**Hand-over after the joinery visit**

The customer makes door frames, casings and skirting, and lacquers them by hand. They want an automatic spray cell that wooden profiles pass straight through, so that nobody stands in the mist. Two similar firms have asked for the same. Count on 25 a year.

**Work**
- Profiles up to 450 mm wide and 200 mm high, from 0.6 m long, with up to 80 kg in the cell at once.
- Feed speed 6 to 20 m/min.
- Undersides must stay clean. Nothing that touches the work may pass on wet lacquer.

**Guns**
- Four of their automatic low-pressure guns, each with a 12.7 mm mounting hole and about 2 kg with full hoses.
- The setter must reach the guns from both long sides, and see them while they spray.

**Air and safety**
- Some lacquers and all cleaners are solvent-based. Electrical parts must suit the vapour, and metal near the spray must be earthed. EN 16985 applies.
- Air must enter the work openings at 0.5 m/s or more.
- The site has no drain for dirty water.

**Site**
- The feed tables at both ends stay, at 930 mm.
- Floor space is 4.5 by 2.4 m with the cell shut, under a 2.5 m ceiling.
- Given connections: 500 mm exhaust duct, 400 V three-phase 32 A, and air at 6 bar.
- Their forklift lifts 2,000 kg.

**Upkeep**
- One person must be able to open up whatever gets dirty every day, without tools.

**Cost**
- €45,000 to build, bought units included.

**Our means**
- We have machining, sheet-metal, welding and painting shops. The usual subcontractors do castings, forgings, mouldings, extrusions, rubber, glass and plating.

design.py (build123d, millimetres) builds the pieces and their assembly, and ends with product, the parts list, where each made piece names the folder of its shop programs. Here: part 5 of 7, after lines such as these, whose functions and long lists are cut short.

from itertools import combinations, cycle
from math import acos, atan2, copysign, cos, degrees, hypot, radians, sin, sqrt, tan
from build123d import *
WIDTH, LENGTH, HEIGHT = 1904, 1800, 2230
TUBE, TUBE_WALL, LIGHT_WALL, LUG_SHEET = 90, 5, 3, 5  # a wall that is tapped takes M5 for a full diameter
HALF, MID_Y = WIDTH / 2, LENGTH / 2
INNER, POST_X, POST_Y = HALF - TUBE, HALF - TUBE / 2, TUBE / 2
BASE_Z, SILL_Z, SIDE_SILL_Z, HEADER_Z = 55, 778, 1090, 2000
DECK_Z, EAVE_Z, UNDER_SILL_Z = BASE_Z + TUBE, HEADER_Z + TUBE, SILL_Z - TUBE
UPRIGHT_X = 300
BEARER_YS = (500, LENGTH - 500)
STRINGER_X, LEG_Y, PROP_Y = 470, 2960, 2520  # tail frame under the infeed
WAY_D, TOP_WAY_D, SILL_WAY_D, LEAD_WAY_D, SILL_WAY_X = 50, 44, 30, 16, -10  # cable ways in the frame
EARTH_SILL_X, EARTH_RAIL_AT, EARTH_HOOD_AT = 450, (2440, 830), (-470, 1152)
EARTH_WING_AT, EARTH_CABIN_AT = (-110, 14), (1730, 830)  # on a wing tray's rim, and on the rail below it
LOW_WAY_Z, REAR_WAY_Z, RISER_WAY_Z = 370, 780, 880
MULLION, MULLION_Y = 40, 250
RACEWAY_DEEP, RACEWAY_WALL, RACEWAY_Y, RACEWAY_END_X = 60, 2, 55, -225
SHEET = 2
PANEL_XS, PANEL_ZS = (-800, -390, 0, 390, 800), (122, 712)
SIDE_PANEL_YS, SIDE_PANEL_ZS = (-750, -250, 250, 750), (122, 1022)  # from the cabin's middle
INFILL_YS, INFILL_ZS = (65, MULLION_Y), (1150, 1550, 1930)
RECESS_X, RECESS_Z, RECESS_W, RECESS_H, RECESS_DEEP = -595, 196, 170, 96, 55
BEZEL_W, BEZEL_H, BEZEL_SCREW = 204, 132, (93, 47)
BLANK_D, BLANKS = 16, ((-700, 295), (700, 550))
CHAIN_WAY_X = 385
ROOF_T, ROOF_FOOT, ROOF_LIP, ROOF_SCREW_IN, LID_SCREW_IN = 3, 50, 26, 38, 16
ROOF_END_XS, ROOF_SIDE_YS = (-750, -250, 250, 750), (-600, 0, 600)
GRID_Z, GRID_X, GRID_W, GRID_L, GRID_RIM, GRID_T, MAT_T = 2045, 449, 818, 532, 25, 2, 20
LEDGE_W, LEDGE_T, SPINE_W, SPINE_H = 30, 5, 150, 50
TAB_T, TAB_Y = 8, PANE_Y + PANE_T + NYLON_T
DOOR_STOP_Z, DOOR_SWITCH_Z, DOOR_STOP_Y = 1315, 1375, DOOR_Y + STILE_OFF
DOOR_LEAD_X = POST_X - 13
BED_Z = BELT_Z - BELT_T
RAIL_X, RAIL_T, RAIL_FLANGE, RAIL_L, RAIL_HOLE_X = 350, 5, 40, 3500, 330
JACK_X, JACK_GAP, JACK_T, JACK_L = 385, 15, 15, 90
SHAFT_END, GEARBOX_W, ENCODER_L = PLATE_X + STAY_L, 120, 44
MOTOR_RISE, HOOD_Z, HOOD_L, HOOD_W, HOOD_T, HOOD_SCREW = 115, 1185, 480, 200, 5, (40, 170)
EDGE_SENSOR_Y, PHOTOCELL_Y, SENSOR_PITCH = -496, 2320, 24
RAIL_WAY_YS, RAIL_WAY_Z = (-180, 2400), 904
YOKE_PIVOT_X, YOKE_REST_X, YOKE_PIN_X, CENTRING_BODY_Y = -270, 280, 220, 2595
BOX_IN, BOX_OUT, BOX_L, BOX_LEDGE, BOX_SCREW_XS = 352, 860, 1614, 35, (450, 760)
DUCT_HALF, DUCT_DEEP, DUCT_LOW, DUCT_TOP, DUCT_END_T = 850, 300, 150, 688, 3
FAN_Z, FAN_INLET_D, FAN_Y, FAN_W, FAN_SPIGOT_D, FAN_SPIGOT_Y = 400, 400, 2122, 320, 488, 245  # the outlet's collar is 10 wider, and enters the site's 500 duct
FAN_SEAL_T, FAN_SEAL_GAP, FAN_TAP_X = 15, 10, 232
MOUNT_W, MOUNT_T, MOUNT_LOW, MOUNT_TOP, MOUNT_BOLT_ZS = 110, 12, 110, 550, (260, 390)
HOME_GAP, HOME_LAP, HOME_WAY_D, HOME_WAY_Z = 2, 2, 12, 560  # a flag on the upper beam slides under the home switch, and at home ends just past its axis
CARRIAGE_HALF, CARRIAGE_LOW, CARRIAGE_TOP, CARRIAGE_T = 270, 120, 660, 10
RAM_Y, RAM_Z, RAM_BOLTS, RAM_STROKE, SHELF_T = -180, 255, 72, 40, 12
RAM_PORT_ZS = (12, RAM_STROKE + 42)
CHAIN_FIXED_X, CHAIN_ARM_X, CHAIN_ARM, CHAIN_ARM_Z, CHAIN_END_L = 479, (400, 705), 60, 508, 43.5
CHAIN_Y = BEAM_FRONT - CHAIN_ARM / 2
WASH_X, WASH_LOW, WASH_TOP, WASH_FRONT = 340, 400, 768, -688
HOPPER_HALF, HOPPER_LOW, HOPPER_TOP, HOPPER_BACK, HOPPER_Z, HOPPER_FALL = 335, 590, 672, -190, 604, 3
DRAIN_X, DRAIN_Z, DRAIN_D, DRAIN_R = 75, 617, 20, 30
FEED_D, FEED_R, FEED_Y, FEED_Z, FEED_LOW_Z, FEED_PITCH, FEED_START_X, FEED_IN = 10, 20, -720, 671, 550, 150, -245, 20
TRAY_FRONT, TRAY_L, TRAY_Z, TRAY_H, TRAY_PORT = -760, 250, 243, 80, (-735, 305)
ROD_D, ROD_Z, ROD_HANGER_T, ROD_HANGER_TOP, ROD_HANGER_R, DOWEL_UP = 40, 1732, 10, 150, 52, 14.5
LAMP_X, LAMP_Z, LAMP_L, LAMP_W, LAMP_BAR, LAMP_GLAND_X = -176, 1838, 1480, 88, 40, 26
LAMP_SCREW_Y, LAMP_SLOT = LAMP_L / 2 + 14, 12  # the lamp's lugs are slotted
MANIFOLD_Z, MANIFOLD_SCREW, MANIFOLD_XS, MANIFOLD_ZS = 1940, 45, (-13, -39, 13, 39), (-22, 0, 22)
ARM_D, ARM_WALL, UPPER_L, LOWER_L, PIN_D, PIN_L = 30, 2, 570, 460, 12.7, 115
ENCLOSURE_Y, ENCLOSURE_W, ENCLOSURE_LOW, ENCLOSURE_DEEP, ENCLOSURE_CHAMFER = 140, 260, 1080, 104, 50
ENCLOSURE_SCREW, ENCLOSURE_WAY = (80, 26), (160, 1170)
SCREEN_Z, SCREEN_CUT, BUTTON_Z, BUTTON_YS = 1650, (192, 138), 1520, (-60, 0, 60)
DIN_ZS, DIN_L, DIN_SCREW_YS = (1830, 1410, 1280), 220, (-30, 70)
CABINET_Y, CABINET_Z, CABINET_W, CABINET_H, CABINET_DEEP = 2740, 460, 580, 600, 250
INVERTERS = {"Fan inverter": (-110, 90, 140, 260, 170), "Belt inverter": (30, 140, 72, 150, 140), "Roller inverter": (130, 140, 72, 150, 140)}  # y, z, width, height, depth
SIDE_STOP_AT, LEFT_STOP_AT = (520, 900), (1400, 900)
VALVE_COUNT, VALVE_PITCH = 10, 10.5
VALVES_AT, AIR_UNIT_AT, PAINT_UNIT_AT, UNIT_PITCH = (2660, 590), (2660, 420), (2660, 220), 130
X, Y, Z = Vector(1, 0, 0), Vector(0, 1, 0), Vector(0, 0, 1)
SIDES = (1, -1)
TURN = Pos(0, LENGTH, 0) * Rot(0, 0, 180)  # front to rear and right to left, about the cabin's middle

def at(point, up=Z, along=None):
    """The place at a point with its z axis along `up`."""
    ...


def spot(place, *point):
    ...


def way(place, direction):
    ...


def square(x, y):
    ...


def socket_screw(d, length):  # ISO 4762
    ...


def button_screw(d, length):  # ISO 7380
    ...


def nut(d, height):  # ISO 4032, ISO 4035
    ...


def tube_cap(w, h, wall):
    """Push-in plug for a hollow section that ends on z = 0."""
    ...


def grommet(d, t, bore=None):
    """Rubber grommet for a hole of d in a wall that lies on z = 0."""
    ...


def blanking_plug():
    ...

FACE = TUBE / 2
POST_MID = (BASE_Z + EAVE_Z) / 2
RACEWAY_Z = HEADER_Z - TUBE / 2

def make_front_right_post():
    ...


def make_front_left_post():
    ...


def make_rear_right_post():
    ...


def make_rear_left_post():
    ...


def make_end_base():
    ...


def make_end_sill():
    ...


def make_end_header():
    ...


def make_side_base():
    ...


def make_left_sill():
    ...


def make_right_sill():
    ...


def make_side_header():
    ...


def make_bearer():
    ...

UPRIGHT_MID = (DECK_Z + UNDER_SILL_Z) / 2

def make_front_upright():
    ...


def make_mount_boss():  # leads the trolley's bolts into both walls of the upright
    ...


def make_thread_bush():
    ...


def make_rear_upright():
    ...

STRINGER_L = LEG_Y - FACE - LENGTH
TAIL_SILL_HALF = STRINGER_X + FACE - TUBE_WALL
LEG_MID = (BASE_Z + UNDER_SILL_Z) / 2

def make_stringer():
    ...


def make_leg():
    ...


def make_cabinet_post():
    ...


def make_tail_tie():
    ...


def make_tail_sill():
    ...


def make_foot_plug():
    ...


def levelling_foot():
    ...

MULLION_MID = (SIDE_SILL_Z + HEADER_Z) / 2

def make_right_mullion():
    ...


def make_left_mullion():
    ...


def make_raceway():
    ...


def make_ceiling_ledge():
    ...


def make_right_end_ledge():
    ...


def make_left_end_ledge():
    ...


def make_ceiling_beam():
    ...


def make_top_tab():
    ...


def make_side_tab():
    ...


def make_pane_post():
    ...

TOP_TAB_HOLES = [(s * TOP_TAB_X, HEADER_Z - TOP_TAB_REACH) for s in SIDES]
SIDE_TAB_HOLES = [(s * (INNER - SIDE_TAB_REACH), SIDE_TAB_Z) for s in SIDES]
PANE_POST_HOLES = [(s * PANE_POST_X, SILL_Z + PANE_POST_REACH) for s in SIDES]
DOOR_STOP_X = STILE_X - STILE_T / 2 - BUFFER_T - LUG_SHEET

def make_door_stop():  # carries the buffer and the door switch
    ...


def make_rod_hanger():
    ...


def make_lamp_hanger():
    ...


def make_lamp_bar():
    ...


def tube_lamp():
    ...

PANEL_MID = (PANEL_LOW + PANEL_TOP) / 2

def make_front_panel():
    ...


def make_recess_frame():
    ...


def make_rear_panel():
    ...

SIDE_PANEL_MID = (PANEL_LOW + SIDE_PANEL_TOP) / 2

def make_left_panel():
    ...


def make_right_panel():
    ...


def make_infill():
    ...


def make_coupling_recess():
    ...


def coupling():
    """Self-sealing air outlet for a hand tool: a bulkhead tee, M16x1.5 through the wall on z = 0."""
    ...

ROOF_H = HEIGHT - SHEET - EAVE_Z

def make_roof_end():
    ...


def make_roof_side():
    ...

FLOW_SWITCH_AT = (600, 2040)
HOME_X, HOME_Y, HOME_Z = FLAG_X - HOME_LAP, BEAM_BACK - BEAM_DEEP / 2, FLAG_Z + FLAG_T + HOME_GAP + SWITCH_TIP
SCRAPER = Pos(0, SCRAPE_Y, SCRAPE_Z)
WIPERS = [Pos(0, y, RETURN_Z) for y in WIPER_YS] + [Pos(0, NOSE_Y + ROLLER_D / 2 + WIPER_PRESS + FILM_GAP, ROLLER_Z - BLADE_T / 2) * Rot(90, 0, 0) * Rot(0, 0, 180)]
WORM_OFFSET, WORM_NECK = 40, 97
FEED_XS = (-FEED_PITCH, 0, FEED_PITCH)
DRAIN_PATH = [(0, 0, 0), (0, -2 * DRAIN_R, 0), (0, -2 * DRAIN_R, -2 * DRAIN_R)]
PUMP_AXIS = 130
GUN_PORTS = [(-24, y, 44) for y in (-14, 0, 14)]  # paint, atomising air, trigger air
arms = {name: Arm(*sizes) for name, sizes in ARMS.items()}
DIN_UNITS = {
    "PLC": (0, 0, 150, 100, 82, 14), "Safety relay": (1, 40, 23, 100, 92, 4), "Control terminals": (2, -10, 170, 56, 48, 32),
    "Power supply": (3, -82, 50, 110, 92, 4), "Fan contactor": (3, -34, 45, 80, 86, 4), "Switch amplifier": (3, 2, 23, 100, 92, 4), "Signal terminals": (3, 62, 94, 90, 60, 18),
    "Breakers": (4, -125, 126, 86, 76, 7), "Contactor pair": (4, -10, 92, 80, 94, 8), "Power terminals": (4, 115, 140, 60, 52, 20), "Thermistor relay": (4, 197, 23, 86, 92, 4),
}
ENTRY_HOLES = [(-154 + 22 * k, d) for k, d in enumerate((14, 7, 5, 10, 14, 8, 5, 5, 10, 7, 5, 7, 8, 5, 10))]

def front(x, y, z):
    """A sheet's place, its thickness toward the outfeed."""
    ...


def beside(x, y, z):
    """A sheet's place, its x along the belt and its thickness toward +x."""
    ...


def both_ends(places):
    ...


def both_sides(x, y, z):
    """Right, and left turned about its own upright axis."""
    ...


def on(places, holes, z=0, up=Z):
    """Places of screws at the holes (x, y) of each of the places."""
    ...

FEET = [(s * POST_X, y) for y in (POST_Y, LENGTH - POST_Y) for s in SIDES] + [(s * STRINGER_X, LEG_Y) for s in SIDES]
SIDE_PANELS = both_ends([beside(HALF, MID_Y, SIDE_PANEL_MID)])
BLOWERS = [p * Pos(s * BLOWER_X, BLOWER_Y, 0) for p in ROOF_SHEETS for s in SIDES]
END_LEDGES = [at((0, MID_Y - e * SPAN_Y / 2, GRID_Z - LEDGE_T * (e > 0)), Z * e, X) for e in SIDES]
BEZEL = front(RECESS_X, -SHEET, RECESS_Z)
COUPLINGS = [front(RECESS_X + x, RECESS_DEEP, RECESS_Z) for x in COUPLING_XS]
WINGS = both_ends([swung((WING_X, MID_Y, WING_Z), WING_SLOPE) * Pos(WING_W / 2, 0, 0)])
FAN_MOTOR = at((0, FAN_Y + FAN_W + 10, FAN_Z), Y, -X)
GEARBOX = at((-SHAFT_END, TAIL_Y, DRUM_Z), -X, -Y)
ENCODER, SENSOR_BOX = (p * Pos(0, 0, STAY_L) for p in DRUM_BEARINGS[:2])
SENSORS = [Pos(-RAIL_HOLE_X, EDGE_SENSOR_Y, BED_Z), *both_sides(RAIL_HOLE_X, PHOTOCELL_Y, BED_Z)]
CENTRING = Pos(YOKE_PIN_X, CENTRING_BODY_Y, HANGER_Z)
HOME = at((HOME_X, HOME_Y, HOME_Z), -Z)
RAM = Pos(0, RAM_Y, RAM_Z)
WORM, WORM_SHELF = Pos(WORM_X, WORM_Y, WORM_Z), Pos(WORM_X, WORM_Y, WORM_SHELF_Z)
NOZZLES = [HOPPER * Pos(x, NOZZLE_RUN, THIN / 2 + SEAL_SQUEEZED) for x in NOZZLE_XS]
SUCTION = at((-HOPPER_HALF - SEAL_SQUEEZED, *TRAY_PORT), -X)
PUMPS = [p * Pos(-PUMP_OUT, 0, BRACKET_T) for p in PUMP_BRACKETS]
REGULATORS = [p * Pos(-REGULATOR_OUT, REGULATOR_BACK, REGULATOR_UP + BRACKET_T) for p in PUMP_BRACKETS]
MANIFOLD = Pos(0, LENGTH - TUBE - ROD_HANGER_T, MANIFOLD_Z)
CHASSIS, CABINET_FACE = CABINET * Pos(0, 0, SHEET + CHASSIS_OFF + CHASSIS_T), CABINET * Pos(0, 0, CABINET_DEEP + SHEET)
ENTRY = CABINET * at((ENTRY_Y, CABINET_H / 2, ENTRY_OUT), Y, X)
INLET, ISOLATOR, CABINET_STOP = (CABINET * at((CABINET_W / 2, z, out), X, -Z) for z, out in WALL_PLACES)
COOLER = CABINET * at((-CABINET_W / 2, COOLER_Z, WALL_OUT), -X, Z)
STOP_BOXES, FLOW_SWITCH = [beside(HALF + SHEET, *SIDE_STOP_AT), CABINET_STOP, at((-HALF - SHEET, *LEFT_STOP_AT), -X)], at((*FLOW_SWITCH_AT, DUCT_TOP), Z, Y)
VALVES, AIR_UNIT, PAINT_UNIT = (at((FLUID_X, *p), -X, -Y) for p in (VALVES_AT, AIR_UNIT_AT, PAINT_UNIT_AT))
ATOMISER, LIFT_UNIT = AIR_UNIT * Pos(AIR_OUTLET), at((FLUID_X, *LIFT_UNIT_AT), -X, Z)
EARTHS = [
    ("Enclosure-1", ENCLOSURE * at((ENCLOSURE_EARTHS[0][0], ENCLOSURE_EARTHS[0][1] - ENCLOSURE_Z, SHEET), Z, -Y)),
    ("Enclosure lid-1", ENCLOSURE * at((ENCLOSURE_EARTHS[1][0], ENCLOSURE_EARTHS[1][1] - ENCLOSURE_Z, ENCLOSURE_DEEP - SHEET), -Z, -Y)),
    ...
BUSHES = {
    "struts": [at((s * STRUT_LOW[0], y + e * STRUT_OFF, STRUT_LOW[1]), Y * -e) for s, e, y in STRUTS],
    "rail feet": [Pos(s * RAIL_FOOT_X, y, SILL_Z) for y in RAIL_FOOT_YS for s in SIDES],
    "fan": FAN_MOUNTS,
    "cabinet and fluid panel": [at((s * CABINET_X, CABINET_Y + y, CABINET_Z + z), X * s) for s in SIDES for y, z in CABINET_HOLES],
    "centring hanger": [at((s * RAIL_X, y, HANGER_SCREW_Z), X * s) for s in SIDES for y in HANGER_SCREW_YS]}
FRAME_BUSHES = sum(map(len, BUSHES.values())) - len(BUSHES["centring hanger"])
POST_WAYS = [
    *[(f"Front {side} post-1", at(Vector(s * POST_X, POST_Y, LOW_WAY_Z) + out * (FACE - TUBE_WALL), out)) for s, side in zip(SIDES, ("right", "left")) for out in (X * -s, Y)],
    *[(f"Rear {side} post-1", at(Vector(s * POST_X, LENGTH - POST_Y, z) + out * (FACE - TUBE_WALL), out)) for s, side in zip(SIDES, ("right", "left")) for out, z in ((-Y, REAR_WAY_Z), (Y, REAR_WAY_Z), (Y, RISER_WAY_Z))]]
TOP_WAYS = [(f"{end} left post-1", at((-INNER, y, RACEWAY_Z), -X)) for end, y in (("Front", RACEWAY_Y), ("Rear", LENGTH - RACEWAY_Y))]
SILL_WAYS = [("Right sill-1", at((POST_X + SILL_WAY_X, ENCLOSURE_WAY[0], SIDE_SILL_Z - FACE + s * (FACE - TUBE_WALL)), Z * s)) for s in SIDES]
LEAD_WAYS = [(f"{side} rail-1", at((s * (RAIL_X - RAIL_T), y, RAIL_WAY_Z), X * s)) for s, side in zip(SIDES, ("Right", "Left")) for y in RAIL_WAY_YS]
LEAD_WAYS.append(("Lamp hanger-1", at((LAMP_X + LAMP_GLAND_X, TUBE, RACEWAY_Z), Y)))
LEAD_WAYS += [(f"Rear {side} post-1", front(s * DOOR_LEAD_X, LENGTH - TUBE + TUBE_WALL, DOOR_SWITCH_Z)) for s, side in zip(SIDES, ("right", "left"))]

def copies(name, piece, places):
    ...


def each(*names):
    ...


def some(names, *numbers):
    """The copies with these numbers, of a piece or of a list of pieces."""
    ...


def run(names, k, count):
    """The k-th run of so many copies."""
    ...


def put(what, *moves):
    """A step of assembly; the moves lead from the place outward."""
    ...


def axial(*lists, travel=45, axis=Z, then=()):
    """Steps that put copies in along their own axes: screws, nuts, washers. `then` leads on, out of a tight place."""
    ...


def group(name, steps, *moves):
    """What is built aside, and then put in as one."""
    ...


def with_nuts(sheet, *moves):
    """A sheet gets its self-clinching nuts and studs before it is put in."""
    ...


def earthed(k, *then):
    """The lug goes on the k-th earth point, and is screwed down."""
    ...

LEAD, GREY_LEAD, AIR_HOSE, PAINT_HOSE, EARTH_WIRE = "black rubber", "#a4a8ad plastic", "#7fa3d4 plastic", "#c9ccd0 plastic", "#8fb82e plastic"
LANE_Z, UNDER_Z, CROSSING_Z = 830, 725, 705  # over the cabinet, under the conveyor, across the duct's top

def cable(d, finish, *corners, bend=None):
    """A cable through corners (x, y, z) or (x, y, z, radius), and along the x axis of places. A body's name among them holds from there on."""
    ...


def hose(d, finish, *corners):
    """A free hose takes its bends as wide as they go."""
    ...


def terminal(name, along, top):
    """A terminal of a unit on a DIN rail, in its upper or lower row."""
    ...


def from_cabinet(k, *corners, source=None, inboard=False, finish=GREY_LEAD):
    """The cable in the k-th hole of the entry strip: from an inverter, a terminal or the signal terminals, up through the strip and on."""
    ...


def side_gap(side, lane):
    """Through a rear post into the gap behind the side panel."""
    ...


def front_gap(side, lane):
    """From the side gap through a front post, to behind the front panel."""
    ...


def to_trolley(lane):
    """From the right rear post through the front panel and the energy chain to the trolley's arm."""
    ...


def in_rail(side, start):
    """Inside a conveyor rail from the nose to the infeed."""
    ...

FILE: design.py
def wiring():
    crossing = lambda y, x: [(760, y, CROSSING_Z), (x, y, CROSSING_Z)]
    riser = lambda side, a=0: [(side * POST_X + a, LENGTH + 70, RISER_WAY_Z), (side * POST_X + a, LENGTH - POST_Y, RISER_WAY_Z)]
    door = lambda s: [(s * DOOR_LEAD_X, y, DOOR_SWITCH_Z) for y in (LENGTH - POST_Y, DOOR_STOP_Y + 5)]
    jumper = lambda d, a, b, out: cable(d, LEAD, a, (out, a.Y, a.Z), (out, b.Y, b.Z), b)
    lug = lambda k, along: spot(EARTHS[k - 1][1], along, 0, 3 + (along > 15) * 6)
    earth = lambda k, *corners: cable(4, EARTH_WIRE, lug(k, 15), lug(k, 35), *corners)
    way_y, way_z = ENCLOSURE_WAY
    control, screen, fans = terminal("Control terminals", 30, -1), Vector(HALF + ENCLOSURE_DEEP - 20, ENCLOSURE_Y - 30, SCREEN_Z - SCREEN_CUT[1] / 2), [p.position for p in BLOWERS]
    roller, y, z = to_trolley(5)
    motor, lamp, valves, encoder = WORM * Pos(0, WORM_OFFSET, WORM_NECK), Vector(LAMP_X + LAMP_GLAND_X, MID_Y - LAMP_L / 2 - 16, LAMP_Z - 17), VALVES_AT, spot(ENCODER, 0, 37, 16)
    fan_box, belt_box, loft = spot(FAN_MOTOR, -175, 0, 115), spot(GEARBOX, 90, MOTOR_RISE - 45, GEARBOX_W + 70), EAVE_Z + 12
    box_in, box_out, inlet = spot(SENSOR_BOX, 34, -36, 22), spot(SENSOR_BOX, 62, -36, 22), spot(INLET, 0, 0, -22)
    switch, feeds = spot(ISOLATOR, 0, 0, 0), [spot(CHASSIS, y, z - h / 2, depth - 30) for y, z, _, h, depth in INVERTERS.values()]
    ports = [spot(CHASSIS, y, z - h / 2 + 30, depth) for y, z, _, h, depth in INVERTERS.values()]
    _, middle, _, tall, _ = INVERTERS["Roller inverter"]
    pair, trip = spot(ENTRY, ENTRY_HOLES[14][0], 0, middle + (tall - CABINET_H) / 2 + 2), terminal("Thermistor relay", 0, -1)
    return [
        from_cabinet(0, (POST_X - 80, 2100, LANE_Z), *side_gap(1, 0), (POST_X + SILL_WAY_X, way_y, REAR_WAY_Z), (POST_X + SILL_WAY_X, way_y, way_z), (HALF + 92, way_y, way_z), (HALF + 92, way_y, control.Z), control),
        from_cabinet(1, (POST_X - 60, 2080, LANE_Z), *side_gap(1, 1), (POST_X, SIDE_STOP_AT[0], REAR_WAY_Z - 40), (POST_X, *SIDE_STOP_AT), (HALF + SHEET, *SIDE_STOP_AT)),
        from_cabinet(2, (POST_X - 40, 2060, LANE_Z + 30), *riser(1, -13), *door(1), source=terminal("Switch amplifier", -7, 1)),
        from_cabinet(3, (POST_X - 20, 2040, LANE_Z + 40), *riser(1, 6), (POST_X - 20, LENGTH - POST_Y - 20, loft + 22), (700, LENGTH - 200, loft), fans[3] - Z * 120, source=terminal("Fan contactor", 0, 1)),
        *[cable(7, LEAD, fans[a] - Z * 118.5, fans[b] - Z * 118.5) for a, b in ((3, 2), (3, 0), (0, 1))],
        from_cabinet(4, (450, 2660, fan_box.Z), (300, fan_box.Y, fan_box.Z), fan_box, source="Fan inverter", inboard=True),
        from_cabinet(5, (780, 2150, LANE_Z - 10), *crossing(1900, -700), *side_gap(-1, 5), *front_gap(-1, 5)[:1], (-POST_X, 130, LOW_WAY_Z + 14), (-POST_X, POST_Y - 20, LOW_WAY_Z + 14), (-POST_X, RACEWAY_Y, RACEWAY_Z),
                     (lamp.X, RACEWAY_Y, RACEWAY_Z), (lamp.X, lamp.Y - 28, RACEWAY_Z), (lamp.X, lamp.Y - 28, lamp.Z), lamp, source=terminal("Power terminals", -10, 1)),
        from_cabinet(6, (790, 2080, LANE_Z - 40), *crossing(1915, -720), *riser(-1, 19), *door(-1), source=terminal("Switch amplifier", 0, 1)),
        from_cabinet(7, (800, 2150, LANE_Z - 20), (FLOW_SWITCH_AT[0] + 120, FLOW_SWITCH_AT[1], DUCT_TOP + 25), spot(FLOW_SWITCH, 0, -33, 25)),
        from_cabinet(8, (-420, 2770, UNDER_Z), (belt_box.X, belt_box.Y, 780), belt_box, source="Belt inverter", inboard=True),
        from_cabinet(9, (720, RAIL_WAY_YS[1], RAIL_WAY_Z), *in_rail(1, 440)[-2::-1], (encoder.X + 25, -400, 925), (encoder.X + 10, encoder.Y + 30, 950), encoder + Z * 28, encoder, finish=LEAD),
        from_cabinet(10, (780, PHOTOCELL_Y, BED_Z - 20), (450, PHOTOCELL_Y, BED_Z + 12), spot(SENSORS[1], 20, 0, 12)),
        from_cabinet(14, (POST_X, 2120, LANE_Z - 20), *roller, (CHAIN_ARM_X[0] - 32, y, z), "wash box", (CHAIN_ARM_X[0] - 32, -260, z), spot(motor, 0, 170, 100), spot(motor, 0, 85, 100), source="Roller inverter"),
        from_cabinet(12, (-550, 2860, UNDER_Z), (-550, valves[0] + 40, UNDER_Z), spot(VALVES, -40, 40, 32), inboard=True),
        from_cabinet(13, (POST_X, 2100, LANE_Z - 50), *side_gap(1, 6), *front_gap(1, 6), (CHAIN_WAY_X + 70, POST_Y, LOW_WAY_Z - 16), (CHAIN_WAY_X + 70, POST_Y, HOME_WAY_Z), (CHAIN_WAY_X, POST_Y, HOME_WAY_Z),
                     (CHAIN_WAY_X, HOME_Y, HOME_WAY_Z), (CHAIN_WAY_X, HOME_Y, HOME_Z + 50), spot(HOME, 0, 0, -50), spot(HOME, 0, 0, -18), source=terminal("Switch amplifier", 7, 1)),
        from_cabinet(11, (810, 2200, LANE_Z - 50), *crossing(1885, -740), *side_gap(-1, 2), (-POST_X - 13, LEFT_STOP_AT[0], REAR_WAY_Z), (-POST_X, *LEFT_STOP_AT), (-HALF - SHEET, *LEFT_STOP_AT)),
        cable(7, LEAD, box_out, box_out + Z * 45, (-450, -400, 930), *in_rail(-1, 440), (-540, valves[0] - 10, 780), spot(VALVES, 10, 40, 22)),
        hose(5, LEAD, spot(SENSORS[0], -50, 0, 14), spot(SENSORS[0], -125, 0, 22), box_in + Vector(-60, 0, 65), box_in + Z * 65, box_in),
        cable(5, LEAD, spot(SENSORS[2], 20, 0, 12), spot(SENSORS[2], 120, 0, 12), (-540, valves[0] - 30, 800), spot(VALVES, 30, 40, 22)),
        cable(5, LEAD, spot(VALVES, 0, -40, 22), spot(AIR_UNIT, 0, 24, 22)),
        cable(5, LEAD, spot(VALVES, 48, -40, 27), spot(VALVES, 48, -62, 27), spot(ATOMISER, 24, 75, 0), spot(ATOMISER, 24, 50, 0)),
        cable(12, LEAD, inlet, inlet - Y * 45, switch - Vector(0, 67, 8), switch - Z * 8),
        cable(12, LEAD, switch + Z * 8, switch + Vector(0, -105, 8), (755, switch.Y - 105, 560), (755, 2800, 400), (755, *[*terminal("Breakers", 0, 1)][1:]), terminal("Breakers", 0, 1)),
        cable(5, LEAD, spot(COOLER, 45, -45, -55), spot(COOLER, 45, -45, -400), (690, *[*terminal("Power terminals", -20, -1)][1:]), terminal("Power terminals", -20, -1)),
        jumper(7, terminal("Breakers", 30, -1), terminal("Contactor pair", -20, -1), 650), jumper(7, terminal("Breakers", -30, -1), terminal("Power terminals", 0, -1), 670),
        jumper(4, terminal("Contactor pair", 30, 1), terminal("Signal terminals", -30, -1), 635),
        jumper(5, terminal("Power terminals", -60, 1), terminal("Power supply", 0, -1), 640), jumper(5, terminal("Power terminals", -45, 1), terminal("Fan contactor", 0, -1), 650),
        *[jumper(4, terminal(name, 0, row), terminal("Signal terminals", along, -1), out) for name, row, along, out in (("Power supply", 1, -15, 645), ("Switch amplifier", -1, 0, 625))],
        jumper(4, terminal("Fan contactor", 15, -1), terminal("Signal terminals", 15, -1), 660),
        # RS-485 and the enable leads, from inverter to inverter
        *[jumper(5, a, b, 735) for a, b in zip([terminal("Signal terminals", 44, 1), *ports[:0:-1]], [port - Z * 8 for port in ports[::-1]])],
        *[cable(7, LEAD, source, (feed.X, source.Y, source.Z), feed - Z * 45, feed) for feed, source in zip(feeds, [terminal("Breakers", -40, 1), terminal("Contactor pair", 10, 1), terminal("Contactor pair", 35, 1)])],
        cable(5, LEAD, spot(STOP_BOXES[1], 0, 0, 0), spot(STOP_BOXES[1], 0, 0, -60), (640, 2990, 400), (640, *[*terminal("Signal terminals", 42, -1)][1:]), terminal("Signal terminals", 42, -1)),
        # The thermistor pair leaves the roller motor's cable at its inverter.
        cable(4, LEAD, pair, (680, trip.Y, pair.Z), (680, trip.Y, trip.Z), trip), jumper(4, terminal("Thermistor relay", 0, 1), terminal("Signal terminals", 28, -1), 630),
        # Earth wires of 4 mm2; those of the lids have a loop, so that a lid can be laid aside.
        earth(1, (HALF + 70, lug(1, 35).Y, lug(1, 35).Z - 10), (HALF + 70, *[*terminal("Control terminals", -20, -1)][1:]), terminal("Control terminals", -20, -1)),
        earth(2, (HALF + 40, lug(2, 35).Y, lug(2, 35).Z - 20), (HALF + 65, *[*terminal("Control terminals", -70, -1)][1:]), terminal("Control terminals", -70, -1)),
        earth(3, (640, lug(3, 35).Y, 200), (640, *[*terminal("Power terminals", 30, -1)][1:]), terminal("Power terminals", 30, -1)),
        earth(4, lug(4, 150), (700, 2925, 390), (700, *[*terminal("Power terminals", 60, -1)][1:]), terminal("Power terminals", 60, -1)),
        earth(5, (400, 2400, EARTH_RAIL_AT[1]), lug(7, 45), lug(7, 15)), earth(6, lug(6, 35) + Vector(0, 0, 30), lug(8, 45), lug(8, 15)),
        earth(9, (-510, LEG_Y - 15, 830), (-480, LEG_Y - 15, 1000), lug(10, 45), lug(10, 15)),
        *[earth(k, (s * 385, EARTH_CABIN_AT[0], 905), lug(k + 2, 45), lug(k + 2, 15)) for k, s in zip((11, 12), SIDES)],
        jumper(5, terminal("Control terminals", 50, 1), terminal("Safety relay", 0, -1), HALF + 94),
        cable(7, LEAD, terminal("Control terminals", 75, 1), (HALF + 85, ENCLOSURE_Y + 65, DIN_ZS[2] + 21), (HALF + 85, ENCLOSURE_Y + 112, DIN_ZS[2] + 90), (HALF + 85, ENCLOSURE_Y + 112, DIN_ZS[0] - 100),
              (HALF + 88, ENCLOSURE_Y + 60, DIN_ZS[0] - 38), terminal("PLC", 60, -1)),
        cable(5, LEAD, terminal("PLC", -60, -1), (HALF + 85, ENCLOSURE_Y - 60, DIN_ZS[0] - 37.5), (HALF + 60, ENCLOSURE_Y - 110, SCREEN_Z + 80), (HALF + 60, ENCLOSURE_Y - 110, BUTTON_Z - 40),
              (screen.X, screen.Y, BUTTON_Z - 40), screen),  # with slack for taking the lid off
        *[cable(4, LEAD, (HALF + ENCLOSURE_DEEP - 40, ENCLOSURE_Y + y, BUTTON_Z), (HALF + 30, ENCLOSURE_Y + y, BUTTON_Z), (HALF + 30, ENCLOSURE_Y + y, DIN_ZS[0] - 50)) for y in BUTTON_YS],
    ]


def piping():
    valve = lambda k, row: spot(VALVES, VALVE_PITCH * (k - (VALVE_COUNT - 1) / 2), 22 * row, 64)
    port = lambda k, row, out: [valve(k, row), valve(k, row) - X * out]
    crossing = lambda lane: [(-640 - 14 * lane, 2520, 810), (-640 - 14 * lane, 2080, 800), (-600, 1940 + 14 * lane, CROSSING_Z), (760, 1940 + 14 * lane, CROSSING_Z)]
    (solvent, paint), (solvent_air, paint_air) = PUMPS, REGULATORS
    up = spot(LIFT_UNIT, 0, -28, 40)
    hoses = [cable(6, AIR_HOSE, *port(0, -1, 100), spot(LIFT_UNIT, 0, 28, 150), spot(LIFT_UNIT, 0, 28, 40))]
    for k, (lane, height) in enumerate(zip((3, 4), RAM_PORT_ZS)):
        route, y, z = to_trolley(lane)
        x = CARRIAGE_HALF - 8 - 8 * k
        start = [*port(0, 1, 58 + 14 * lane), crossing(lane)[0]] if k else [up, (-600, up.Y, up.Z), (-600, up.Y, 810), (-682, 2440, 810)]
        hoses.append(cable(6, AIR_HOSE, *start, *crossing(lane)[1:], *route, (x, y, z), (x, y, RAM_Z + height), (x, RAM_Y, RAM_Z + height), spot(RAM, 60, 0, height)))
    route, y, z = to_trolley(2)
    hoses.append(cable(8, AIR_HOSE, *port(1, 1, 86), *crossing(2), *route, (WASH_X - 10, y, z), (WASH_X - 10, CHAIN_Y, 690), "wash box", (-WASH_X - 70, CHAIN_Y, 690), spot(solvent_air, 110, -30, 16), spot(solvent_air, 34, -30, 16)))
    for k, y in enumerate((12, 54)):
        hoses.append(cable(6, AIR_HOSE, *port(2, 1 - 2 * k, 40), (-610, 2700 + 10 * k, 720), (YOKE_PIN_X - 120, 2700 + 10 * k, 720), spot(CENTRING, -90, y, 30), spot(CENTRING, -24, y, 30)))
    for pump, regulator, body in ((solvent, solvent_air, "wash box"), (paint, paint_air, "frame")):
        hoses.append(cable(8, AIR_HOSE, body, spot(regulator, -34, -30, 16), spot(regulator, -70, -30, 16), spot(regulator, -70, -15, -110), spot(pump, 0, 100, PUMP_AXIS), spot(pump, 0, 62, PUMP_AXIS)))
    outlet = 2 * PUMP_AXIS - 45
    tees, (gap, post) = [[spot(coupling, s * 15, 0, -13) for s in (-1, 1)] for coupling in COUPLINGS], front_gap(-1, 0)
    first, tools = tees[0][0], spot(AIR_UNIT, 0, 13, 66)  # air for hand tools; the last tee's far end is plugged
    hoses.append(cable(10, AIR_HOSE, first, first - X * 80, (first.X - 80, post[1], post[2]), post, gap, *side_gap(-1, 0)[::-1], (-760, 2080, 810), (-760, tools.Y, 810), (-760, tools.Y, tools.Z), tools))
    hoses += [cable(8, AIR_HOSE, a[1], b[0]) for a, b in zip(tees, tees[1:])]
    atomising = spot(ATOMISER, 55, 34, 0)
    supplies = [  # paint, atomising air, and the tubes of four trigger valves as one bundle
        (10, PAINT_HOSE, [spot(PAINT_UNIT, -28, 50, 27), spot(PAINT_UNIT, -28, 95, 27), spot(PAINT_UNIT, -28, 95, 180), (-700, 2660, 860)]),
        (16, AIR_HOSE, [atomising, (atomising.X, atomising.Y, 860), (-720, 2400, 860)]), (10, AIR_HOSE, [*port(5.5, -1, 165), (-740, 2660, 860)])]
    for k, ((d, finish, start), z, (a, b)) in enumerate(zip(supplies, MANIFOLD_ZS, ((-9, -9), (0, 7), (9, -9)))):
        x, y, high, inlet = a - POST_X, LENGTH - RACEWAY_Y + b, RACEWAY_Z + a, spot(MANIFOLD, -66, -22, z)
        hoses.append(cable(d, finish, *start, (-700 - 20 * k, 2080, 860), (x, LENGTH + 110, RISER_WAY_Z + b), (x, y, RISER_WAY_Z + b), (x, y, high), (RACEWAY_END_X + 90, y, high), (RACEWAY_END_X + 120, inlet.Y, inlet.Z), inlet))
    suction, drains = spot(SUCTION, 0, 0, 40), [Vector(s * DRAIN_X, WASH_FRONT + 2, DRAIN_Z) + Vector(DRAIN_PATH[-1]) for s in SIDES]
    throat, tap = Vector(FAN_TAP_X, FAN_Y - 5, FAN_Z), spot(FLOW_SWITCH, 41, 0, 25)
    return hoses + [
        cable(6, AIR_HOSE, tap, (tap.X, throat.Y, tap.Z), (tap.X, throat.Y, throat.Z), throat),
        cable(10, AIR_HOSE, spot(AIR_UNIT, -56, 0, 27), spot(AIR_UNIT, -100, 0, 27), spot(VALVES, -100, -28, 20), spot(VALVES, -56, -28, 20)),
        cable(8, AIR_HOSE, *port(8, 1, 60), spot(paint_air, 90, -120, 60), spot(paint_air, 90, -30, 16), spot(paint_air, 34, -30, 16)),
        cable(10, PAINT_HOSE, spot(paint, 0, -30, outlet), spot(paint, 0, -80, outlet), spot(paint, 0, -80, -215), spot(PAINT_UNIT, -28, -100, 27), spot(PAINT_UNIT, -28, -50, 27)),
        hose(22, LEAD, "wash box", suction, (-470, -745, 296), (-585, -760, 168), (-712, -760, 185), (-705, -760, 320), (-560, -740, 375), spot(solvent, -10, -15, -95), spot(solvent, 0, 0, 0)),
        cable(14, LEAD, "wash box", spot(SUCTION, 0, 0, -22), spot(SUCTION, 0, 0, -75), (110 - HOPPER_HALF, TRAY_PORT[0], TRAY_Z + 12)),  # dips to the tray's floor
        hose(12, LEAD, "wash box", spot(solvent, 0, -30, outlet), spot(solvent, 0, -110, outlet), (-400, FEED_Y, FEED_Z), (FEED_START_X, FEED_Y, FEED_Z)),
        *[hose(26, "#9c9496 plastic", "wash box", top, top - Z * 110, (x, -715, TRAY_Z + 110), (x, -700, TRAY_Z + 25)) for top, x in zip(drains, (DRAIN_X - 5, -35))],
        *[cable(8, PAINT_HOSE, "wash box", (x, WASH_FRONT + FEED_IN, FEED_LOW_Z), (x, WASH_FRONT + 55, FEED_LOW_Z), spot(nozzle, 0, 0, -60), spot(nozzle, 0, 0, -20)) for x, nozzle in zip(FEED_XS, NOZZLES)],
    ]


def gun_hoses(k, name, arm):
    """Paint, atomising air and trigger air: from the manifold through both tubes, with a loop at the elbow and one over the gun."""
    # They slide in the tubes, and are drawn through or cut anew when an arm is set far from here
    hoses = []
    for j, (port, z, d, finish) in enumerate(zip(GUN_PORTS, MANIFOLD_ZS, (6, 8, 6), ("#a79d96 plastic", PAINT_HOSE, "#aac3e2 plastic"))):
        a, b = 4.5 * cos(radians(120 * j)), 4.5 * sin(radians(120 * j))
        upper, lower = (lambda along, place=place: spot(place, a, b, along) for place in (arm.upper, arm.lower))
        start, mouth, crown = spot(MANIFOLD, MANIFOLD_XS[k], -50, z), upper(-45), lower(-35)
        far = upper(UPPER_L + (70 if arm.top > 50 else 35))
        outside = Vector(far.X + (far.X - upper(UPPER_L).X) / 4, (far.Y + crown.Y) / 2, crown.Z - 15)
        shift = spot(arm.gun, *port) - spot(arm.gun, port[0], 0, port[2])
        over, under = spot(arm.gun, -140, 0, 150) + shift, lower(LOWER_L + 55)
        hoses.append(cable(
            d, finish, start, (start.X, arm.y + 70, start.Z), (mouth.X, mouth.Y, mouth.Z + 110), f"{name} upper arm", mouth, far, f"{name} forearm", outside, crown, under,
            f"{name} gun", under + way(arm.wrist, -130 * Z), over, spot(arm.gun, -140, *port[1:]), spot(arm.gun, *port), bend=70))
    return hoses


def frame_steps():
    return [
        put("Front right post-1"), put(some(["End base", "End sill", "End header"], 1), -100 * X), put("Front left post-1", -100 * X),
        put(each("Side base", "Right sill", "Left sill", "Side header"), 100 * Y), put(each("Rear right post", "Rear left post"), 100 * Y),
        put(some(["End base", "End sill", "End header"], 2), 150 * Y), put(each("Bearer"), -150 * Z), put(each("Front upright"), -150 * Y), put(each("Mount boss"), -150 * Y), put(each("Rear upright"), 150 * Y),
        put(each("Stringer"), 100 * Y), put(each("Leg"), 100 * Y), put("Tail tie-1", 150 * Y), put(each("Tail sill", "Cabinet post"), 700 * Z), put(each("Foot plug"), -50 * Z),
        put(["Right mullion-1", "Door stop-1"], 100 * X), put(["Left mullion-1", "Door stop-2"], -100 * X), put(each("Ceiling ledge"), 100 * Z),
        *axial(*[[copy] for copy in run("Thread bush", 1, FRAME_BUSHES)], travel=20), put("Raceway-1", -150 * Y), put("Raceway-2", 150 * Y),
        put(run(["Top tab", "Side tab", "Pane post"], 1, 2), -50 * Y), put(run(["Top tab", "Side tab", "Pane post"], 2, 2), 50 * Y),
        put(each("Rod hanger", "Lamp hanger"), 450 * Z), put("Lamp bar-1", 300 * Z), put("Ceiling beam-1", 200 * Z), put(each("Right end ledge", "Left end ledge"), 100 * Z)]


def exhaust_steps():
    steps = []
    for k, s in enumerate(SIDES, 1):
        steps += group(f"exhaust box {k}", [put(f"Box wrap-{k}"), put(f"Box wall-{k}", -60 * s * X), put(f"Box front-{k}", -50 * Y), put(f"Box rear-{k}", 50 * Y)], 20 * Z, -s * (BOX_IN + BOX_OUT) / 2 * X, 618 * Z, -HEIGHT * Y)
    duct = [*with_nuts("Cross duct-1"), put(each("Cartridge guide"), WIDTH * X), *with_nuts("Duct end-1", 50 * X), *with_nuts("Duct end-2", -50 * X), put("Rear panel-1", -50 * Y),
            put(each("Port collar")[::2], -50 * Y), put(each("Port collar")[1::2], -100 * Y)]
    return [
        *steps, *axial("Box screw"), put(each("Port seal"), 150 * Y), *group("duct", duct, 100 * Y, HEIGHT * Z), *axial(some("End panel screw", 11, 13, 15, 17, 19), some("End panel screw", 12, 14, 16, 18, 20)),
        put("Cartridge-1", 950 * X), put("Cartridge-2", -950 * X), *axial("Hatch", "Hatch screw", "Flow switch", "Fan mount", "Fan seal"),
        put(each("Fan casing", "Fan door", "Fan motor", "Fan impeller"), 6 * Y, 900 * Z), *axial("Fan door screw"), *[step for copy in each("Fan screw") for step in axial([copy], travel=25)]]


def drum_steps(k, name):
    """A drum on its bearings and plates."""
    weld = [put(f"{name} shaft-1"), put(f"Drum disc-{2 * k - 1}", 300 * X), put(f"Drum disc-{2 * k}", -300 * X), put(f"{name} shell-1", 900 * X)]
    steps = group(f"{name} drum weldment", weld) + ([put("Lagging-1", 900 * X)] if k == 2 else []) + axial(run("Drum plate", k, 2), travel=250)
    steps += [put(some(["Drum bearing", "Drum bearing insert"], 2 * k - (s > 0)), 250 * s * X) for s in SIDES]
    steps += axial(run("Drum bearing screw", k, 8), run("Drum set screw", k, 2))
    guard = [put("Drum guard-1"), *[put(f"Drum guard end-{j}", 50 * s * X) for j, s in enumerate(SIDES, 1)], put("Nip plate-1", 150 * Z)]
    return steps + (group("drum guard", guard, -250 * Z) + axial("Drum guard screw") if k == 2 else [])


def conveyor_steps():
    right, left = ([put(rail), *axial(run("Plate nut", k, 2) + run("Plate nut", k + 2, 2), run("Thread bush", FRAME_BUSHES // 2 + k, 2))] for k, rail in enumerate(each("Right rail", "Left rail"), 1))
    bed = [*right, put(each("Cross tube"), -100 * X), *group("left rail", left, -100 * X), put("Slider bed-1", 100 * Z), put("Slider bed-2", 100 * Z), *axial("Rail foot", "Jack lug", axis=X)]
    centring = [
        put("Centring hanger-1"), put(each("Yoke post"), 250 * Z), *axial("Yoke post screw"), put(each("Centring cylinder", "Centring rod"), 250 * Z), *axial("Centring screw"),
        put("Yoke-1", 250 * Z), *axial("Yoke screw"), put(each("Centring axle", "Centring roller"), 200 * Z), *axial("Axle screw", travel=22)]
    return [
        *group("bed", bed, 270 * Z, -4000 * Y),
        *group("nose drum", drum_steps(1, "Nose"), -450 * Y), *group("drive drum", drum_steps(2, "Drive"), 450 * Y),
        *[step for k, s in enumerate(SIDES) for step in axial(each("Rail foot screw")[k::2], travel=28, then=[120 * s * X, 300 * Z, 60 * Y])],
        *axial("Plate washer", "Plate bolt"), {"put": ["Belt-1"], "in_place": "threaded"},  # the belt is pulled in open and spliced in place
        *group("centring", centring, -80 * Z, 100 * Y, 1300 * X), *axial("Hanger screw"), *axial("Stay", travel=60), put("Drive key-1", 20 * Y, -200 * X),
        put(each("Belt gearbox", "Belt motor", "Belt gearbox output"), -200 * X), *axial("Shaft washer", "Shaft screw"), *axial("Gearbox stay screw", travel=150),
        put("Motor hood-1", 300 * Z), *axial("Hood screw", travel=20), put(each("Encoder", "Encoder hub"), 60 * X), *axial("Encoder set screw"), put("Sensor box-1", -60 * X), *axial("Nose stay screw", travel=70),
        *axial("Edge sensor", "Photocell", "Sensor screw", "Long edge cover", "Short edge cover", "Right infeed cover", "Left infeed cover", "Cover screw")]


def cleaner_steps():
    trolley = [
        put("Carriage plate-1"), put(each("Trolley beam"), 100 * Y), put(each("Beam tie"), 100 * Y), put(each("Track stop"), 100 * Y), put("Chain arm-1", -100 * Y), put("Ram shelf-1", -150 * Y), put("Shelf gusset-1", -150 * Y),
        put(each("Lift stop lug"), -100 * Y), put("Home flag-1", 200 * Z)]
    box = [
        put("Wash back-1"), put("Right wash side-1", 60 * X), put("Left wash side-1", -60 * X), put("Ram lug-1", -60 * Z), put(each("Lift anvil"), 60 * Y), *axial("Knob lug", axis=X), put(each("Pan ledge"), -600 * Y),
        put(each("Tray carrier"), -400 * Y), put(each("Tray stop"), 50 * Z), put(each("Motor shelf", "Trolley handle"), 200 * X)]
    roller = [put("Roller shaft-1"), put("Roller disc-1", 200 * X), put("Roller disc-2", -200 * X), put("Roller shell-1", 900 * X)]
    trough = [put("Trough-1"), put("Trough end-1", -50 * X), put("Chute-1", 120 * X)]
    blades = []
    for k, (place, blade) in enumerate(zip([SCRAPER, *WIPERS], each("Scraper blade", "Wiper blade")), 1):
        face = way(place, -50 * Y)
        steps = [put(f"Blade bar-{k}"), put(blade, face), *(group("trough", trough, 3 * face) if k == 1 else []), put(f"Clamp strip-{k}", face / 5, 100 * Z), *axial(run("Blade screw", k, 5))]
        blades = group(f"blade {k}", steps, *([30 * Y] if k == 4 else []), 300 * Z) + blades
    pipes = [put("Feed pipe-1"), put(each("Pipe tee"), -450 * X), put(each("Drop pipe"), -60 * Z), put(each("Pipe gland"), 50 * Y)]
    hopper = [put("Pan front-1"), put(each("Hopper cheek"), 100 * Y), put("Hopper floor-1", 150 * Z), put(each("Drain elbow"), -100 * Y), *group("feed pipes", pipes, -100 * Y)]
    pan = [
        *group("pan weldment", hopper), *axial("Nozzle seal", "Nozzle", "Nozzle nut"), put(each("Hose ferrule"), -50 * Z),
        *[put(some(["Lower handle foot", "Handle grip", "Upper handle foot"], k), -50 * Y) for k in (1, 2)], *axial("Handle seal", some("Handle screw", 1, 3), some("Handle screw", 2, 4))]
    tray = [*group("tray weldment", [put("Tray wrap-1"), put("Right tray cheek-1", 50 * X), put("Left tray cheek-1", -50 * X)]), *axial("Suction seal", "Suction fitting", "Suction nut")]
    right = [put("Mount plate-1"), put(["Chain rest-1", "Buffer lug-1", "Home lug-1"], -50 * Y), *axial(some("Track buffer", 1), "Home switch", "Home switch nut")]
    left = [put("Mount plate-2"), put(["Lock lug-1", "Buffer lug-2"], -50 * Y), *axial(some("Track buffer", 2))]
    drive = [put(each("Worm gearbox", "Worm output", "Roller motor")), put("Sprocket-2", -50 * X), *axial("Worm gearbox screw", run("Worm gearbox nut", 1, 4))]
    cleaner = [
        *group("trolley weldment", trolley), *axial("Beam cap"),
        *[put([f"Track rail-{k}", *run("Track block", k, 2)], 100 * Y) for k in (1, 2)], *axial("Track rail screw"),
        *group("right mount", right, 20 * Y, 60 * X, 200 * Y), *group("left mount", left, 150 * Y), *axial("Track block screw"),
        *[put([f"Lift rail-{k}", *run("Lift block", k, 2)], -100 * Y) for k in (1, 2)], *axial("Lift rail screw"),
        put(each("Lift cylinder", "Lift rod"), -150 * Y), *axial("Lift cylinder screw"), *group("wash box weldment", box, -600 * Y), *axial("Lift block screw", "Lift rod screw"),
        *axial("Lift stop nut", "Lift stop screw", travel=70),
        *group("wash roller", [*group("roller weldment", roller), put("Shaft seal-1", 100 * X), put("Shaft seal-2", -100 * X)], 200 * Z),
        *[put(some(["Roller bearing", "Roller bearing insert"], k), 150 * s * X) for k, s in enumerate(SIDES, 1)], *axial("Roller bearing screw", "Roller set screw"),
        put("Sprocket key-1", 20 * Y, 100 * X), put("Sprocket-1", 100 * X),
        *group("roller drive", drive, 20 * Z, 200 * X), *axial("Worm gearbox washer", run("Worm gearbox nut", 2, 4), "Sprocket set screw"),
        {"put": ["Roller chain-1"], "in_place": "threaded"},  # closed by its connecting link
        *axial("Guard spacer", travel=55), put("Front chain guard-1", -30 * Y, 18 * X, -200 * Y), put("Rear chain guard-1", 150 * Y), *axial("Guard screw", travel=70), *blades, *axial("Bar screw")]
    panel = [
        *group("panel weldment", [*with_nuts("Front panel-1"), put("Coupling recess-1", 80 * Y)]), put(each("Coupling"), 60 * Y), *axial("Coupling nut", travel=70),
        *axial("Recess frame", "Recess screw", "Panel grommet", "Switch grommet", "Blanking plug")]
    return [
        *group("front panel", panel, -90 * Y, -900 * X), *axial(run("End panel screw", 1, 10)),
        *group("cleaner", cleaner, -900 * Y), *axial("Mount bolt"),
        *group("pan", pan, -600 * Y), *axial(run("Star knob", 1, 4), some("Star knob", 5)), *group("tray", tray, 40 * Z, -300 * Y), *pump_steps(1)]


def pump_steps(k):
    steps = [put(f"Pump bracket-{k}"), put(f"Pump-{k}", 350 * Z), *axial(run("Pump screw", k, 4)), put(some(["Regulator", "Regulator knob"], k), 250 * Z), *axial(run("Regulator screw", k, 2))]
    steps += [put(each("Change over valve", "Change over handle"), -150 * Z)] * (k == 2)
    return [*group(f"pump {k}", steps, -400 * X), *axial(run("Bracket screw", k, 2), travel=15)]

def arm_steps(k, arm):
    upper, lower, count = way(arm.upper, Z), way(arm.lower, Z), len(arms)
    bushes = lambda tube: axial(run("Tube bush", tube, 2), travel=15, axis=-Z)
    wrist = [put(f"Gun clamp-{k}"), put(f"Gun pin-{k}", 130 * Y), put(f"Spray gun-{k}", -80 * Y), *axial(some("Tilt screw", k), some("Swivel screw", k), some("Gun set screw", k))]
    forearm = [
        put(f"Lower tube-{k}"), *bushes(2 * k), put(f"Elbow clamp-{k + count}", -150 * lower), put(f"Tube collar-{k + count}", -50 * lower), *group(f"wrist {k}", wrist, 250 * lower), put(f"Tube collar-{k + 2 * count}", 50 * lower),
        *axial(some("Collar set screw", k + count, k + 2 * count))]
    return [
        *group(f"upper tube {k}", [put(f"Upper tube-{k}"), *bushes(2 * k - 1)], 150 * upper), put(f"Elbow clamp-{k}", 200 * upper), put(f"Tube collar-{k}", 30 * upper), *axial(some("Collar set screw", k)), *group(f"forearm {k}", forearm, -60 * Y),
        *axial(some("Elbow bolt", k), travel=110), *axial(some("Elbow nut", k))]


def cabin_steps():
    rod = [put("Roof rod-1"), *[put(f"Shoulder clamp-{k}", 1700 * Y) for k in range(1, len(arms) + 1)], *axial("Shoulder screw", "Upper tube screw", travel=55)]
    steps = [put("Lamp-1", -100 * Z), *axial("Lamp screw"), *group("rod", rod, 220 * X, -HEIGHT * Y), *axial("Rod dowel", "Rod screw")]
    steps += [put("Gun manifold-1", -50 * Y, 200 * X, 300 * Z), *axial("Manifold screw")]
    for k, (s, wing) in enumerate(zip(SIDES, WINGS), 1):
        out = (-40 * s * X, 250 * Z, -HEIGHT * Y)
        steps += [*with_nuts(f"Wing tray-{k}", 100 * Z, *out), put(f"Pleated filter-{k}", way(wing, 100 * Z), *out), *earthed(10 + k, 500 * Z, 300 * Y), *earthed(12 + k, 500 * Z, 300 * Y)]
    return steps + [step for k, arm in enumerate(arms.values(), 1) for step in arm_steps(k, arm)]


def glazing_steps():
    steps = []
    for k, e in enumerate(SIDES, 1):
        steps += group(f"pane {k}", [put(f"End pane-{k}"), put(run("Pane seat", k, 6), 20 * e * Y), put(f"Warning strip-{k}", -20 * e * Y)], -40 * e * Y, 1500 * Z)
    return steps + axial("Pane washer", "Pane screw")


def door_steps(k, s):
    frame = [put(f"Door rail-{k}"), put(run("Door stile", k, 2), -50 * Z)]
    pane = [put(f"Door pane-{k}"), put(run("Door pane seat", k, 6) + run("Door handle washer", k, 2), -20 * s * X)]
    door = [
        *group(f"door frame {k}", frame), *group(f"door pane {k}", pane, 45 * s * X), *axial(run("Door pane washer", k, 6), run("Door pane screw", k, 6)),
        *axial(some("Door handle", k), some("Door grip", k)), *axial(run("Door handle screw", k, 2), travel=80),
        *[put(some(["Strut tube", "Strut rod"], 2 * k - (e > 0)), 50 * e * Y) for e in SIDES], *axial(run("Upper strut screw", k, 2))]
    return [
        *axial(some("Door switch", k)), *axial(some("Door switch nut", k), travel=100), put(f"Door buffer-{k}", 60 * s * X), put(f"Door prop-{k}", 50 * Z, 300 * s * X), *group(f"door {k}", door, 150 * s * X),
        *[put(some(["Upper hinge leaf", "Lower hinge leaf"], j), 50 * s * X) for j in (2 * k - 1, 2 * k)],
        *axial(run("Upper hinge screw", k, 4), run("Lower hinge screw", k, 4)), *axial(run("Lower strut screw", k, 2), then=[-150 * s * X])]


def roof_steps():
    sheets = [step for k in (1, 2) for step in group(f"roof sheet {k}", [put(f"Roof sheet-{k}"), *[put(some(["Ceiling fan frame", "Ceiling fan rotor"], j), -80 * Z) for j in (2 * k - 1, 2 * k)], *axial(run("Ceiling fan screw", k, 8))], 200 * Z)]
    return [
        *axial(each("Ceiling grid")[::2], each("Ceiling grid")[1::2], "Ceiling mat", travel=200), *with_nuts("Roof end-1", 200 * Z), *with_nuts("Roof end-2", 200 * Z), *with_nuts("Roof side-1", 100 * X), *with_nuts("Roof side-2", -100 * X),
        *axial("Roof screw"), *sheets, *axial("Roof sheet screw")]


def control_steps():
    enclosure = [*with_nuts("Enclosure-1"), *axial(run("Control rail", 1, 3), run("DIN rail screw", 1, 6), "Enclosure grommet", travel=150), put(each("PLC", "Safety relay", "Control terminals"), 150 * X), *earthed(1)]
    lid = [*with_nuts("Enclosure lid-1"), put(each("Touch screen", "Push button"), 60 * X), *earthed(2)]
    body = [*with_nuts("Cabinet-1"), *with_nuts("Cabinet top-1", 50 * Z), *with_nuts("Cabinet floor-1", -50 * Z)]
    chassis = [
        *with_nuts("Chassis plate-1"), put([*each(*INVERTERS, "Power rail"), "Control rail-4"], 50 * X), *axial("Inverter screw", some("DIN rail screw", 7, 8, 9, 10)),
        put(each(*[name for name, sizes in DIN_UNITS.items() if sizes[0] > 2]), 50 * X)]
    fluids = [
        put("Fluid panel-1"), *axial("Valve island", "Paint regulator", "Lift regulator"), *group("air units", [put("Air service unit-1"), put("Atomising valve-1", -50 * Y)], -60 * X),
        *axial("Unit screw", travel=120)]
    return [
        *with_nuts("Right panel-1", 45 * X), *with_nuts("Left panel-1", -45 * X), *axial("Side panel screw"), put("Infill-1", -50 * X), *group("enclosure", enclosure, 150 * X), *axial("Post screw", travel=150),
        *group("enclosure lid", lid, 150 * X), *axial("Enclosure screw"),
        *group("cabinet", body, 500 * X), put(each("Chassis spacer"), 300 * X), *group("chassis", chassis, 300 * X), *axial("Cabinet screw", travel=300),
        *axial("Cable entry", "Cable entry screw", "Mains inlet", "Inlet screw"), *axial("Filter fan", travel=70), *[step for k in (3, 5, 6, 7, 8, 9, 10) for step in earthed(k)],
        *[put(some(["Stop box", "Stop button"], k), way(place, 80 * Z)) for k, place in enumerate(STOP_BOXES, 1)], *axial("Isolator", "Switch screw"),
        *group("cabinet lid", [*with_nuts("Cabinet lid-1"), *earthed(4)], 45 * X), *axial("Cabinet lid screw"),
        *group("fluid panel", fluids, -10 * X, 700 * Y),
        *[step for k, rise in enumerate((-140, 80)) for step in axial(each("Fluid panel screw")[k::2], travel=25, then=[rise * Z, 700 * Y])], *pump_steps(2)]


def assembly_order():
    doors = [step for k, s in enumerate(SIDES, 1) for step in door_steps(k, s)]
    return [
        *group("frame", frame_steps()), put(each("Foot nut"), -20 * Z), put(each("Levelling foot"), -120 * Z), *exhaust_steps(),
        *axial(*[[copy] for copy in each("Post grommet")], "Sill grommet", "Tube cap", travel=25),
        put(each("Raceway grommet"), -25 * X, 200 * Z),  # from inside the posts, whose tops are open until the roof goes on
        *[put(f"Lead grommet-{k}", -25 * Y, -100 * s * X) for k, s in enumerate(SIDES, 6)],
        *conveyor_steps(), *axial(run("Lead grommet", 1, 5), travel=25), *cleaner_steps(),
        put(each("Fixed chain end", "Outer chain link", "Inner chain link", "Moving chain end"), 10 * X, 10 * Z, -200 * Y), *axial("Cable chain screw", then=[-100 * Y, 200 * X]), *axial("Chain arm screw"),
        *cabin_steps(), *glazing_steps(), *axial("Jack nut"), *axial("Jack screw", travel=JACK_L + 10), *doors, *roof_steps(), *control_steps()]


if __name__ == "__main__":
    A = list(arms.values())
    assembly = Compound(children=[
        *copies("Front right post", make_front_right_post(), [Pos(POST_X, POST_Y, POST_MID)]),  # Front right post
        *copies("Front left post", make_front_left_post(), [Pos(-POST_X, POST_Y, POST_MID)]),  # Front left post
        *copies("Rear right post", make_rear_right_post(), [Pos(POST_X, LENGTH - POST_Y, POST_MID)]),  # Rear right post
        *copies("Rear left post", make_rear_left_post(), [Pos(-POST_X, LENGTH - POST_Y, POST_MID)]),  # Rear left post
        *copies("End base", make_end_base(), both_ends([Pos(0, POST_Y, BASE_Z + FACE)])),  # End base
        *copies("End sill", make_end_sill(), both_ends([Pos(0, POST_Y, SILL_Z - FACE)])),  # End sill
        *copies("End header", make_end_header(), both_ends([Pos(0, POST_Y, HEADER_Z + FACE)])),  # End header
        *copies("Side base", make_side_base(), both_ends([Pos(POST_X, MID_Y, BASE_Z + FACE)])),  # Side base
        *copies("Right sill", make_right_sill(), [Pos(POST_X, MID_Y, SIDE_SILL_Z - FACE)]),  # Right sill
        *copies("Left sill", make_left_sill(), [TURN * Pos(POST_X, MID_Y, SIDE_SILL_Z - FACE)]),  # Left sill
        *copies("Side header", make_side_header(), both_ends([Pos(POST_X, MID_Y, HEADER_Z + FACE)])),  # Side header
        *copies("Bearer", make_bearer(), [Pos(0, y, BASE_Z + FACE) for y in BEARER_YS]),  # Bearer
        *copies("Front upright", make_front_upright(), [Pos(s * UPRIGHT_X, POST_Y, UPRIGHT_MID) for s in SIDES]),  # Front upright
        *copies("Mount boss", make_mount_boss(), [at((s * UPRIGHT_X, 0, z), -Y) for s in SIDES for z in MOUNT_BOLT_ZS]),  # Mount boss
        *copies("Thread bush", make_thread_bush(), [p for places in BUSHES.values() for p in places]),  # Thread bush
        *copies("Rear upright", make_rear_upright(), [Pos(s * UPRIGHT_X, LENGTH - POST_Y, UPRIGHT_MID) for s in SIDES]),  # Rear upright
        *copies("Stringer", make_stringer(), [Pos(s * STRINGER_X, LENGTH + STRINGER_L / 2, BASE_Z + FACE) for s in SIDES]),  # Stringer
        *copies("Leg", make_leg(), both_sides(STRINGER_X, LEG_Y, LEG_MID)),  # Leg
        *copies("Cabinet post", make_cabinet_post(), both_sides(STRINGER_X, PROP_Y, UPRIGHT_MID)),  # Cabinet post
        *copies("Tail tie", make_tail_tie(), [Pos(0, LEG_Y, BASE_Z + FACE)]),  # Tail tie
        *copies("Tail sill", make_tail_sill(), [Pos(0, LEG_Y, SILL_Z - FACE)]),  # Tail sill
        *copies("Tube cap", tube_cap(TUBE, TUBE, TUBE_WALL), [at((s * TAIL_SILL_HALF, LEG_Y, SILL_Z - FACE), X * s) for s in SIDES] + both_sides(STRINGER_X, PROP_Y, UNDER_SILL_Z)),  # Tube cap
        *copies("Foot plug", make_foot_plug(), [Pos(x, y, BASE_Z) for x, y in FEET]),  # Foot plug
        *copies("Levelling foot", levelling_foot(), [Pos(x, y, 0) for x, y in FEET]),  # Levelling foot
        *copies("Foot nut", nut(20, 10), [at((x, y, BASE_Z), -Z) for x, y in FEET]),  # Foot nut
        *copies("Right mullion", make_right_mullion(), [Pos(HALF - MULLION / 2, MULLION_Y, MULLION_MID)]),  # Right mullion
        *copies("Left mullion", make_left_mullion(), [Pos(MULLION / 2 - HALF, MULLION_Y, MULLION_MID)]),  # Left mullion
        *copies("Raceway", make_raceway(), [Pos((RACEWAY_END_X - INNER) / 2, y, RACEWAY_Z) for y in (RACEWAY_Y, LENGTH - RACEWAY_Y)]),  # Raceway
        *copies("Ceiling ledge", make_ceiling_ledge(), both_sides(INNER - LEDGE_W / 2, MID_Y, GRID_Z - LEDGE_T / 2)),  # Ceiling ledge
        *copies("Right end ledge", make_right_end_ledge(), END_LEDGES),  # Right end ledge
        *copies("Left end ledge", make_left_end_ledge(), END_LEDGES),  # Left end ledge
        *copies("Ceiling beam", make_ceiling_beam(), [Pos(0, MID_Y, GRID_Z - SPINE_H / 2)]),  # Ceiling beam
        *copies("Top tab", make_top_tab(), both_ends([at((x, TAB_Y, z), Y, Z) for x, z in TOP_TAB_HOLES])),  # Top tab
        *copies("Side tab", make_side_tab(), both_ends([at((x, TAB_Y, z), Y, X * s) for s, (x, z) in zip(SIDES, SIDE_TAB_HOLES)])),  # Side tab
        *copies("Pane post", make_pane_post(), both_ends([at((x, TAB_Y, z), Y, -Z) for x, z in PANE_POST_HOLES])),  # Pane post
        *copies("Door stop", make_door_stop(), [beside(x, DOOR_STOP_Y, DOOR_SWITCH_Z) for x in (DOOR_STOP_X, -DOOR_STOP_X - LUG_SHEET)]),  # Door stop
        *copies("Rod hanger", make_rod_hanger(), both_ends([front(0, TUBE + ROD_HANGER_T, ROD_Z)])),  # Rod hanger
        *copies("Lamp hanger", make_lamp_hanger(), [front(LAMP_X, y, LAMP_Z) for y in (TUBE + LUG_SHEET, LENGTH - TUBE)]),  # Lamp hanger
        *copies("Lamp bar", make_lamp_bar(), [Pos(LAMP_X, MID_Y, LAMP_Z + LAMP_BAR / 2)]),  # Lamp bar
        *copies("Lamp", tube_lamp(), [Pos(LAMP_X, MID_Y, LAMP_Z)]),  # Lamp
        *copies("Lamp screw", socket_screw(5, 10), [at((LAMP_X, MID_Y + s * LAMP_SCREW_Y, LAMP_Z - 3), -Z) for s in SIDES]),  # Lamp screw
        *copies("Front panel", make_front_panel(), [front(0, 0, PANEL_MID)]),  # Front panel
        *copies("Rear panel", make_rear_panel(), [TURN * front(0, 0, PANEL_MID)]),  # Rear panel
        *copies("End panel screw", button_screw(5, 10), both_ends([at((x, -SHEET, z), -Y) for x in PANEL_XS for z in PANEL_ZS])),  # End panel screw
        *copies("Right panel", make_right_panel(), SIDE_PANELS[:1]),  # Right panel
        *copies("Left panel", make_left_panel(), SIDE_PANELS[1:]),  # Left panel
        *copies("Side panel screw", button_screw(5, 10), on(SIDE_PANELS, [(y, z - SIDE_PANEL_MID) for y in SIDE_PANEL_YS for z in SIDE_PANEL_ZS], SHEET)),  # Side panel screw
        *copies("Infill", make_infill(), [beside(-HALF - SHEET, sum(INFILL_YS) / 2, MULLION_MID)]),  # Infill
        *copies("Post screw", button_screw(5, 10), [at((s * (HALF + SHEET), y, z), X * s) for s in SIDES for y in INFILL_YS for z in INFILL_ZS]),  # Post screw
        *copies("Coupling recess", make_coupling_recess(), [front(RECESS_X, RECESS_DEEP, RECESS_Z)]),  # Coupling recess
        *copies("Coupling", coupling(), COUPLINGS),  # Coupling
        *copies("Coupling nut", nut(16, 8), on(COUPLINGS, [(0, 0)], SHEET)),  # Coupling nut
        *copies("Recess frame", make_recess_frame(), [BEZEL]),  # Recess frame
        *copies("Recess screw", button_screw(5, 8), on([BEZEL], square(*BEZEL_SCREW), SHEET)),  # Recess screw
        *copies("Blanking plug", blanking_plug(), [front(x, 0, z) for x, z in BLANKS]),  # Blanking plug
        *copies("Switch grommet", grommet(HOME_WAY_D, SHEET), [front(CHAIN_WAY_X, 0, HOME_WAY_Z)]),  # Switch grommet
        *copies("Panel grommet", grommet(40, SHEET), [front(CHAIN_WAY_X, 0, LOW_WAY_Z)]),  # Panel grommet
        *copies("Post grommet", grommet(WAY_D, TUBE_WALL), [p for _, p in POST_WAYS]),  # Post grommet
        *copies("Raceway grommet", grommet(TOP_WAY_D, TUBE_WALL), [p for _, p in TOP_WAYS]),  # Raceway grommet
        *copies("Sill grommet", grommet(SILL_WAY_D, TUBE_WALL), [p for _, p in SILL_WAYS]),  # Sill grommet
        *copies("Lead grommet", grommet(LEAD_WAY_D, RAIL_T), [p for _, p in LEAD_WAYS]),  # Lead grommet
        *copies("Roof end", make_roof_end(), both_ends([Pos(0, 0, EAVE_Z)])),  # Roof end
        *copies("Roof side", make_roof_side(), both_ends([at((HALF, MID_Y, EAVE_Z + ROOF_H / 2), -X, -Y)])),  # Roof side
        *copies("Roof screw", socket_screw(5, 10), on(both_ends([Pos(0, 0, EAVE_Z)]), [(x, ROOF_SCREW_IN) for x in ROOF_END_XS] + [(HALF - ROOF_SCREW_IN, MID_Y + y) for y in ROOF_SIDE_YS], ROOF_T)),  # Roof screw
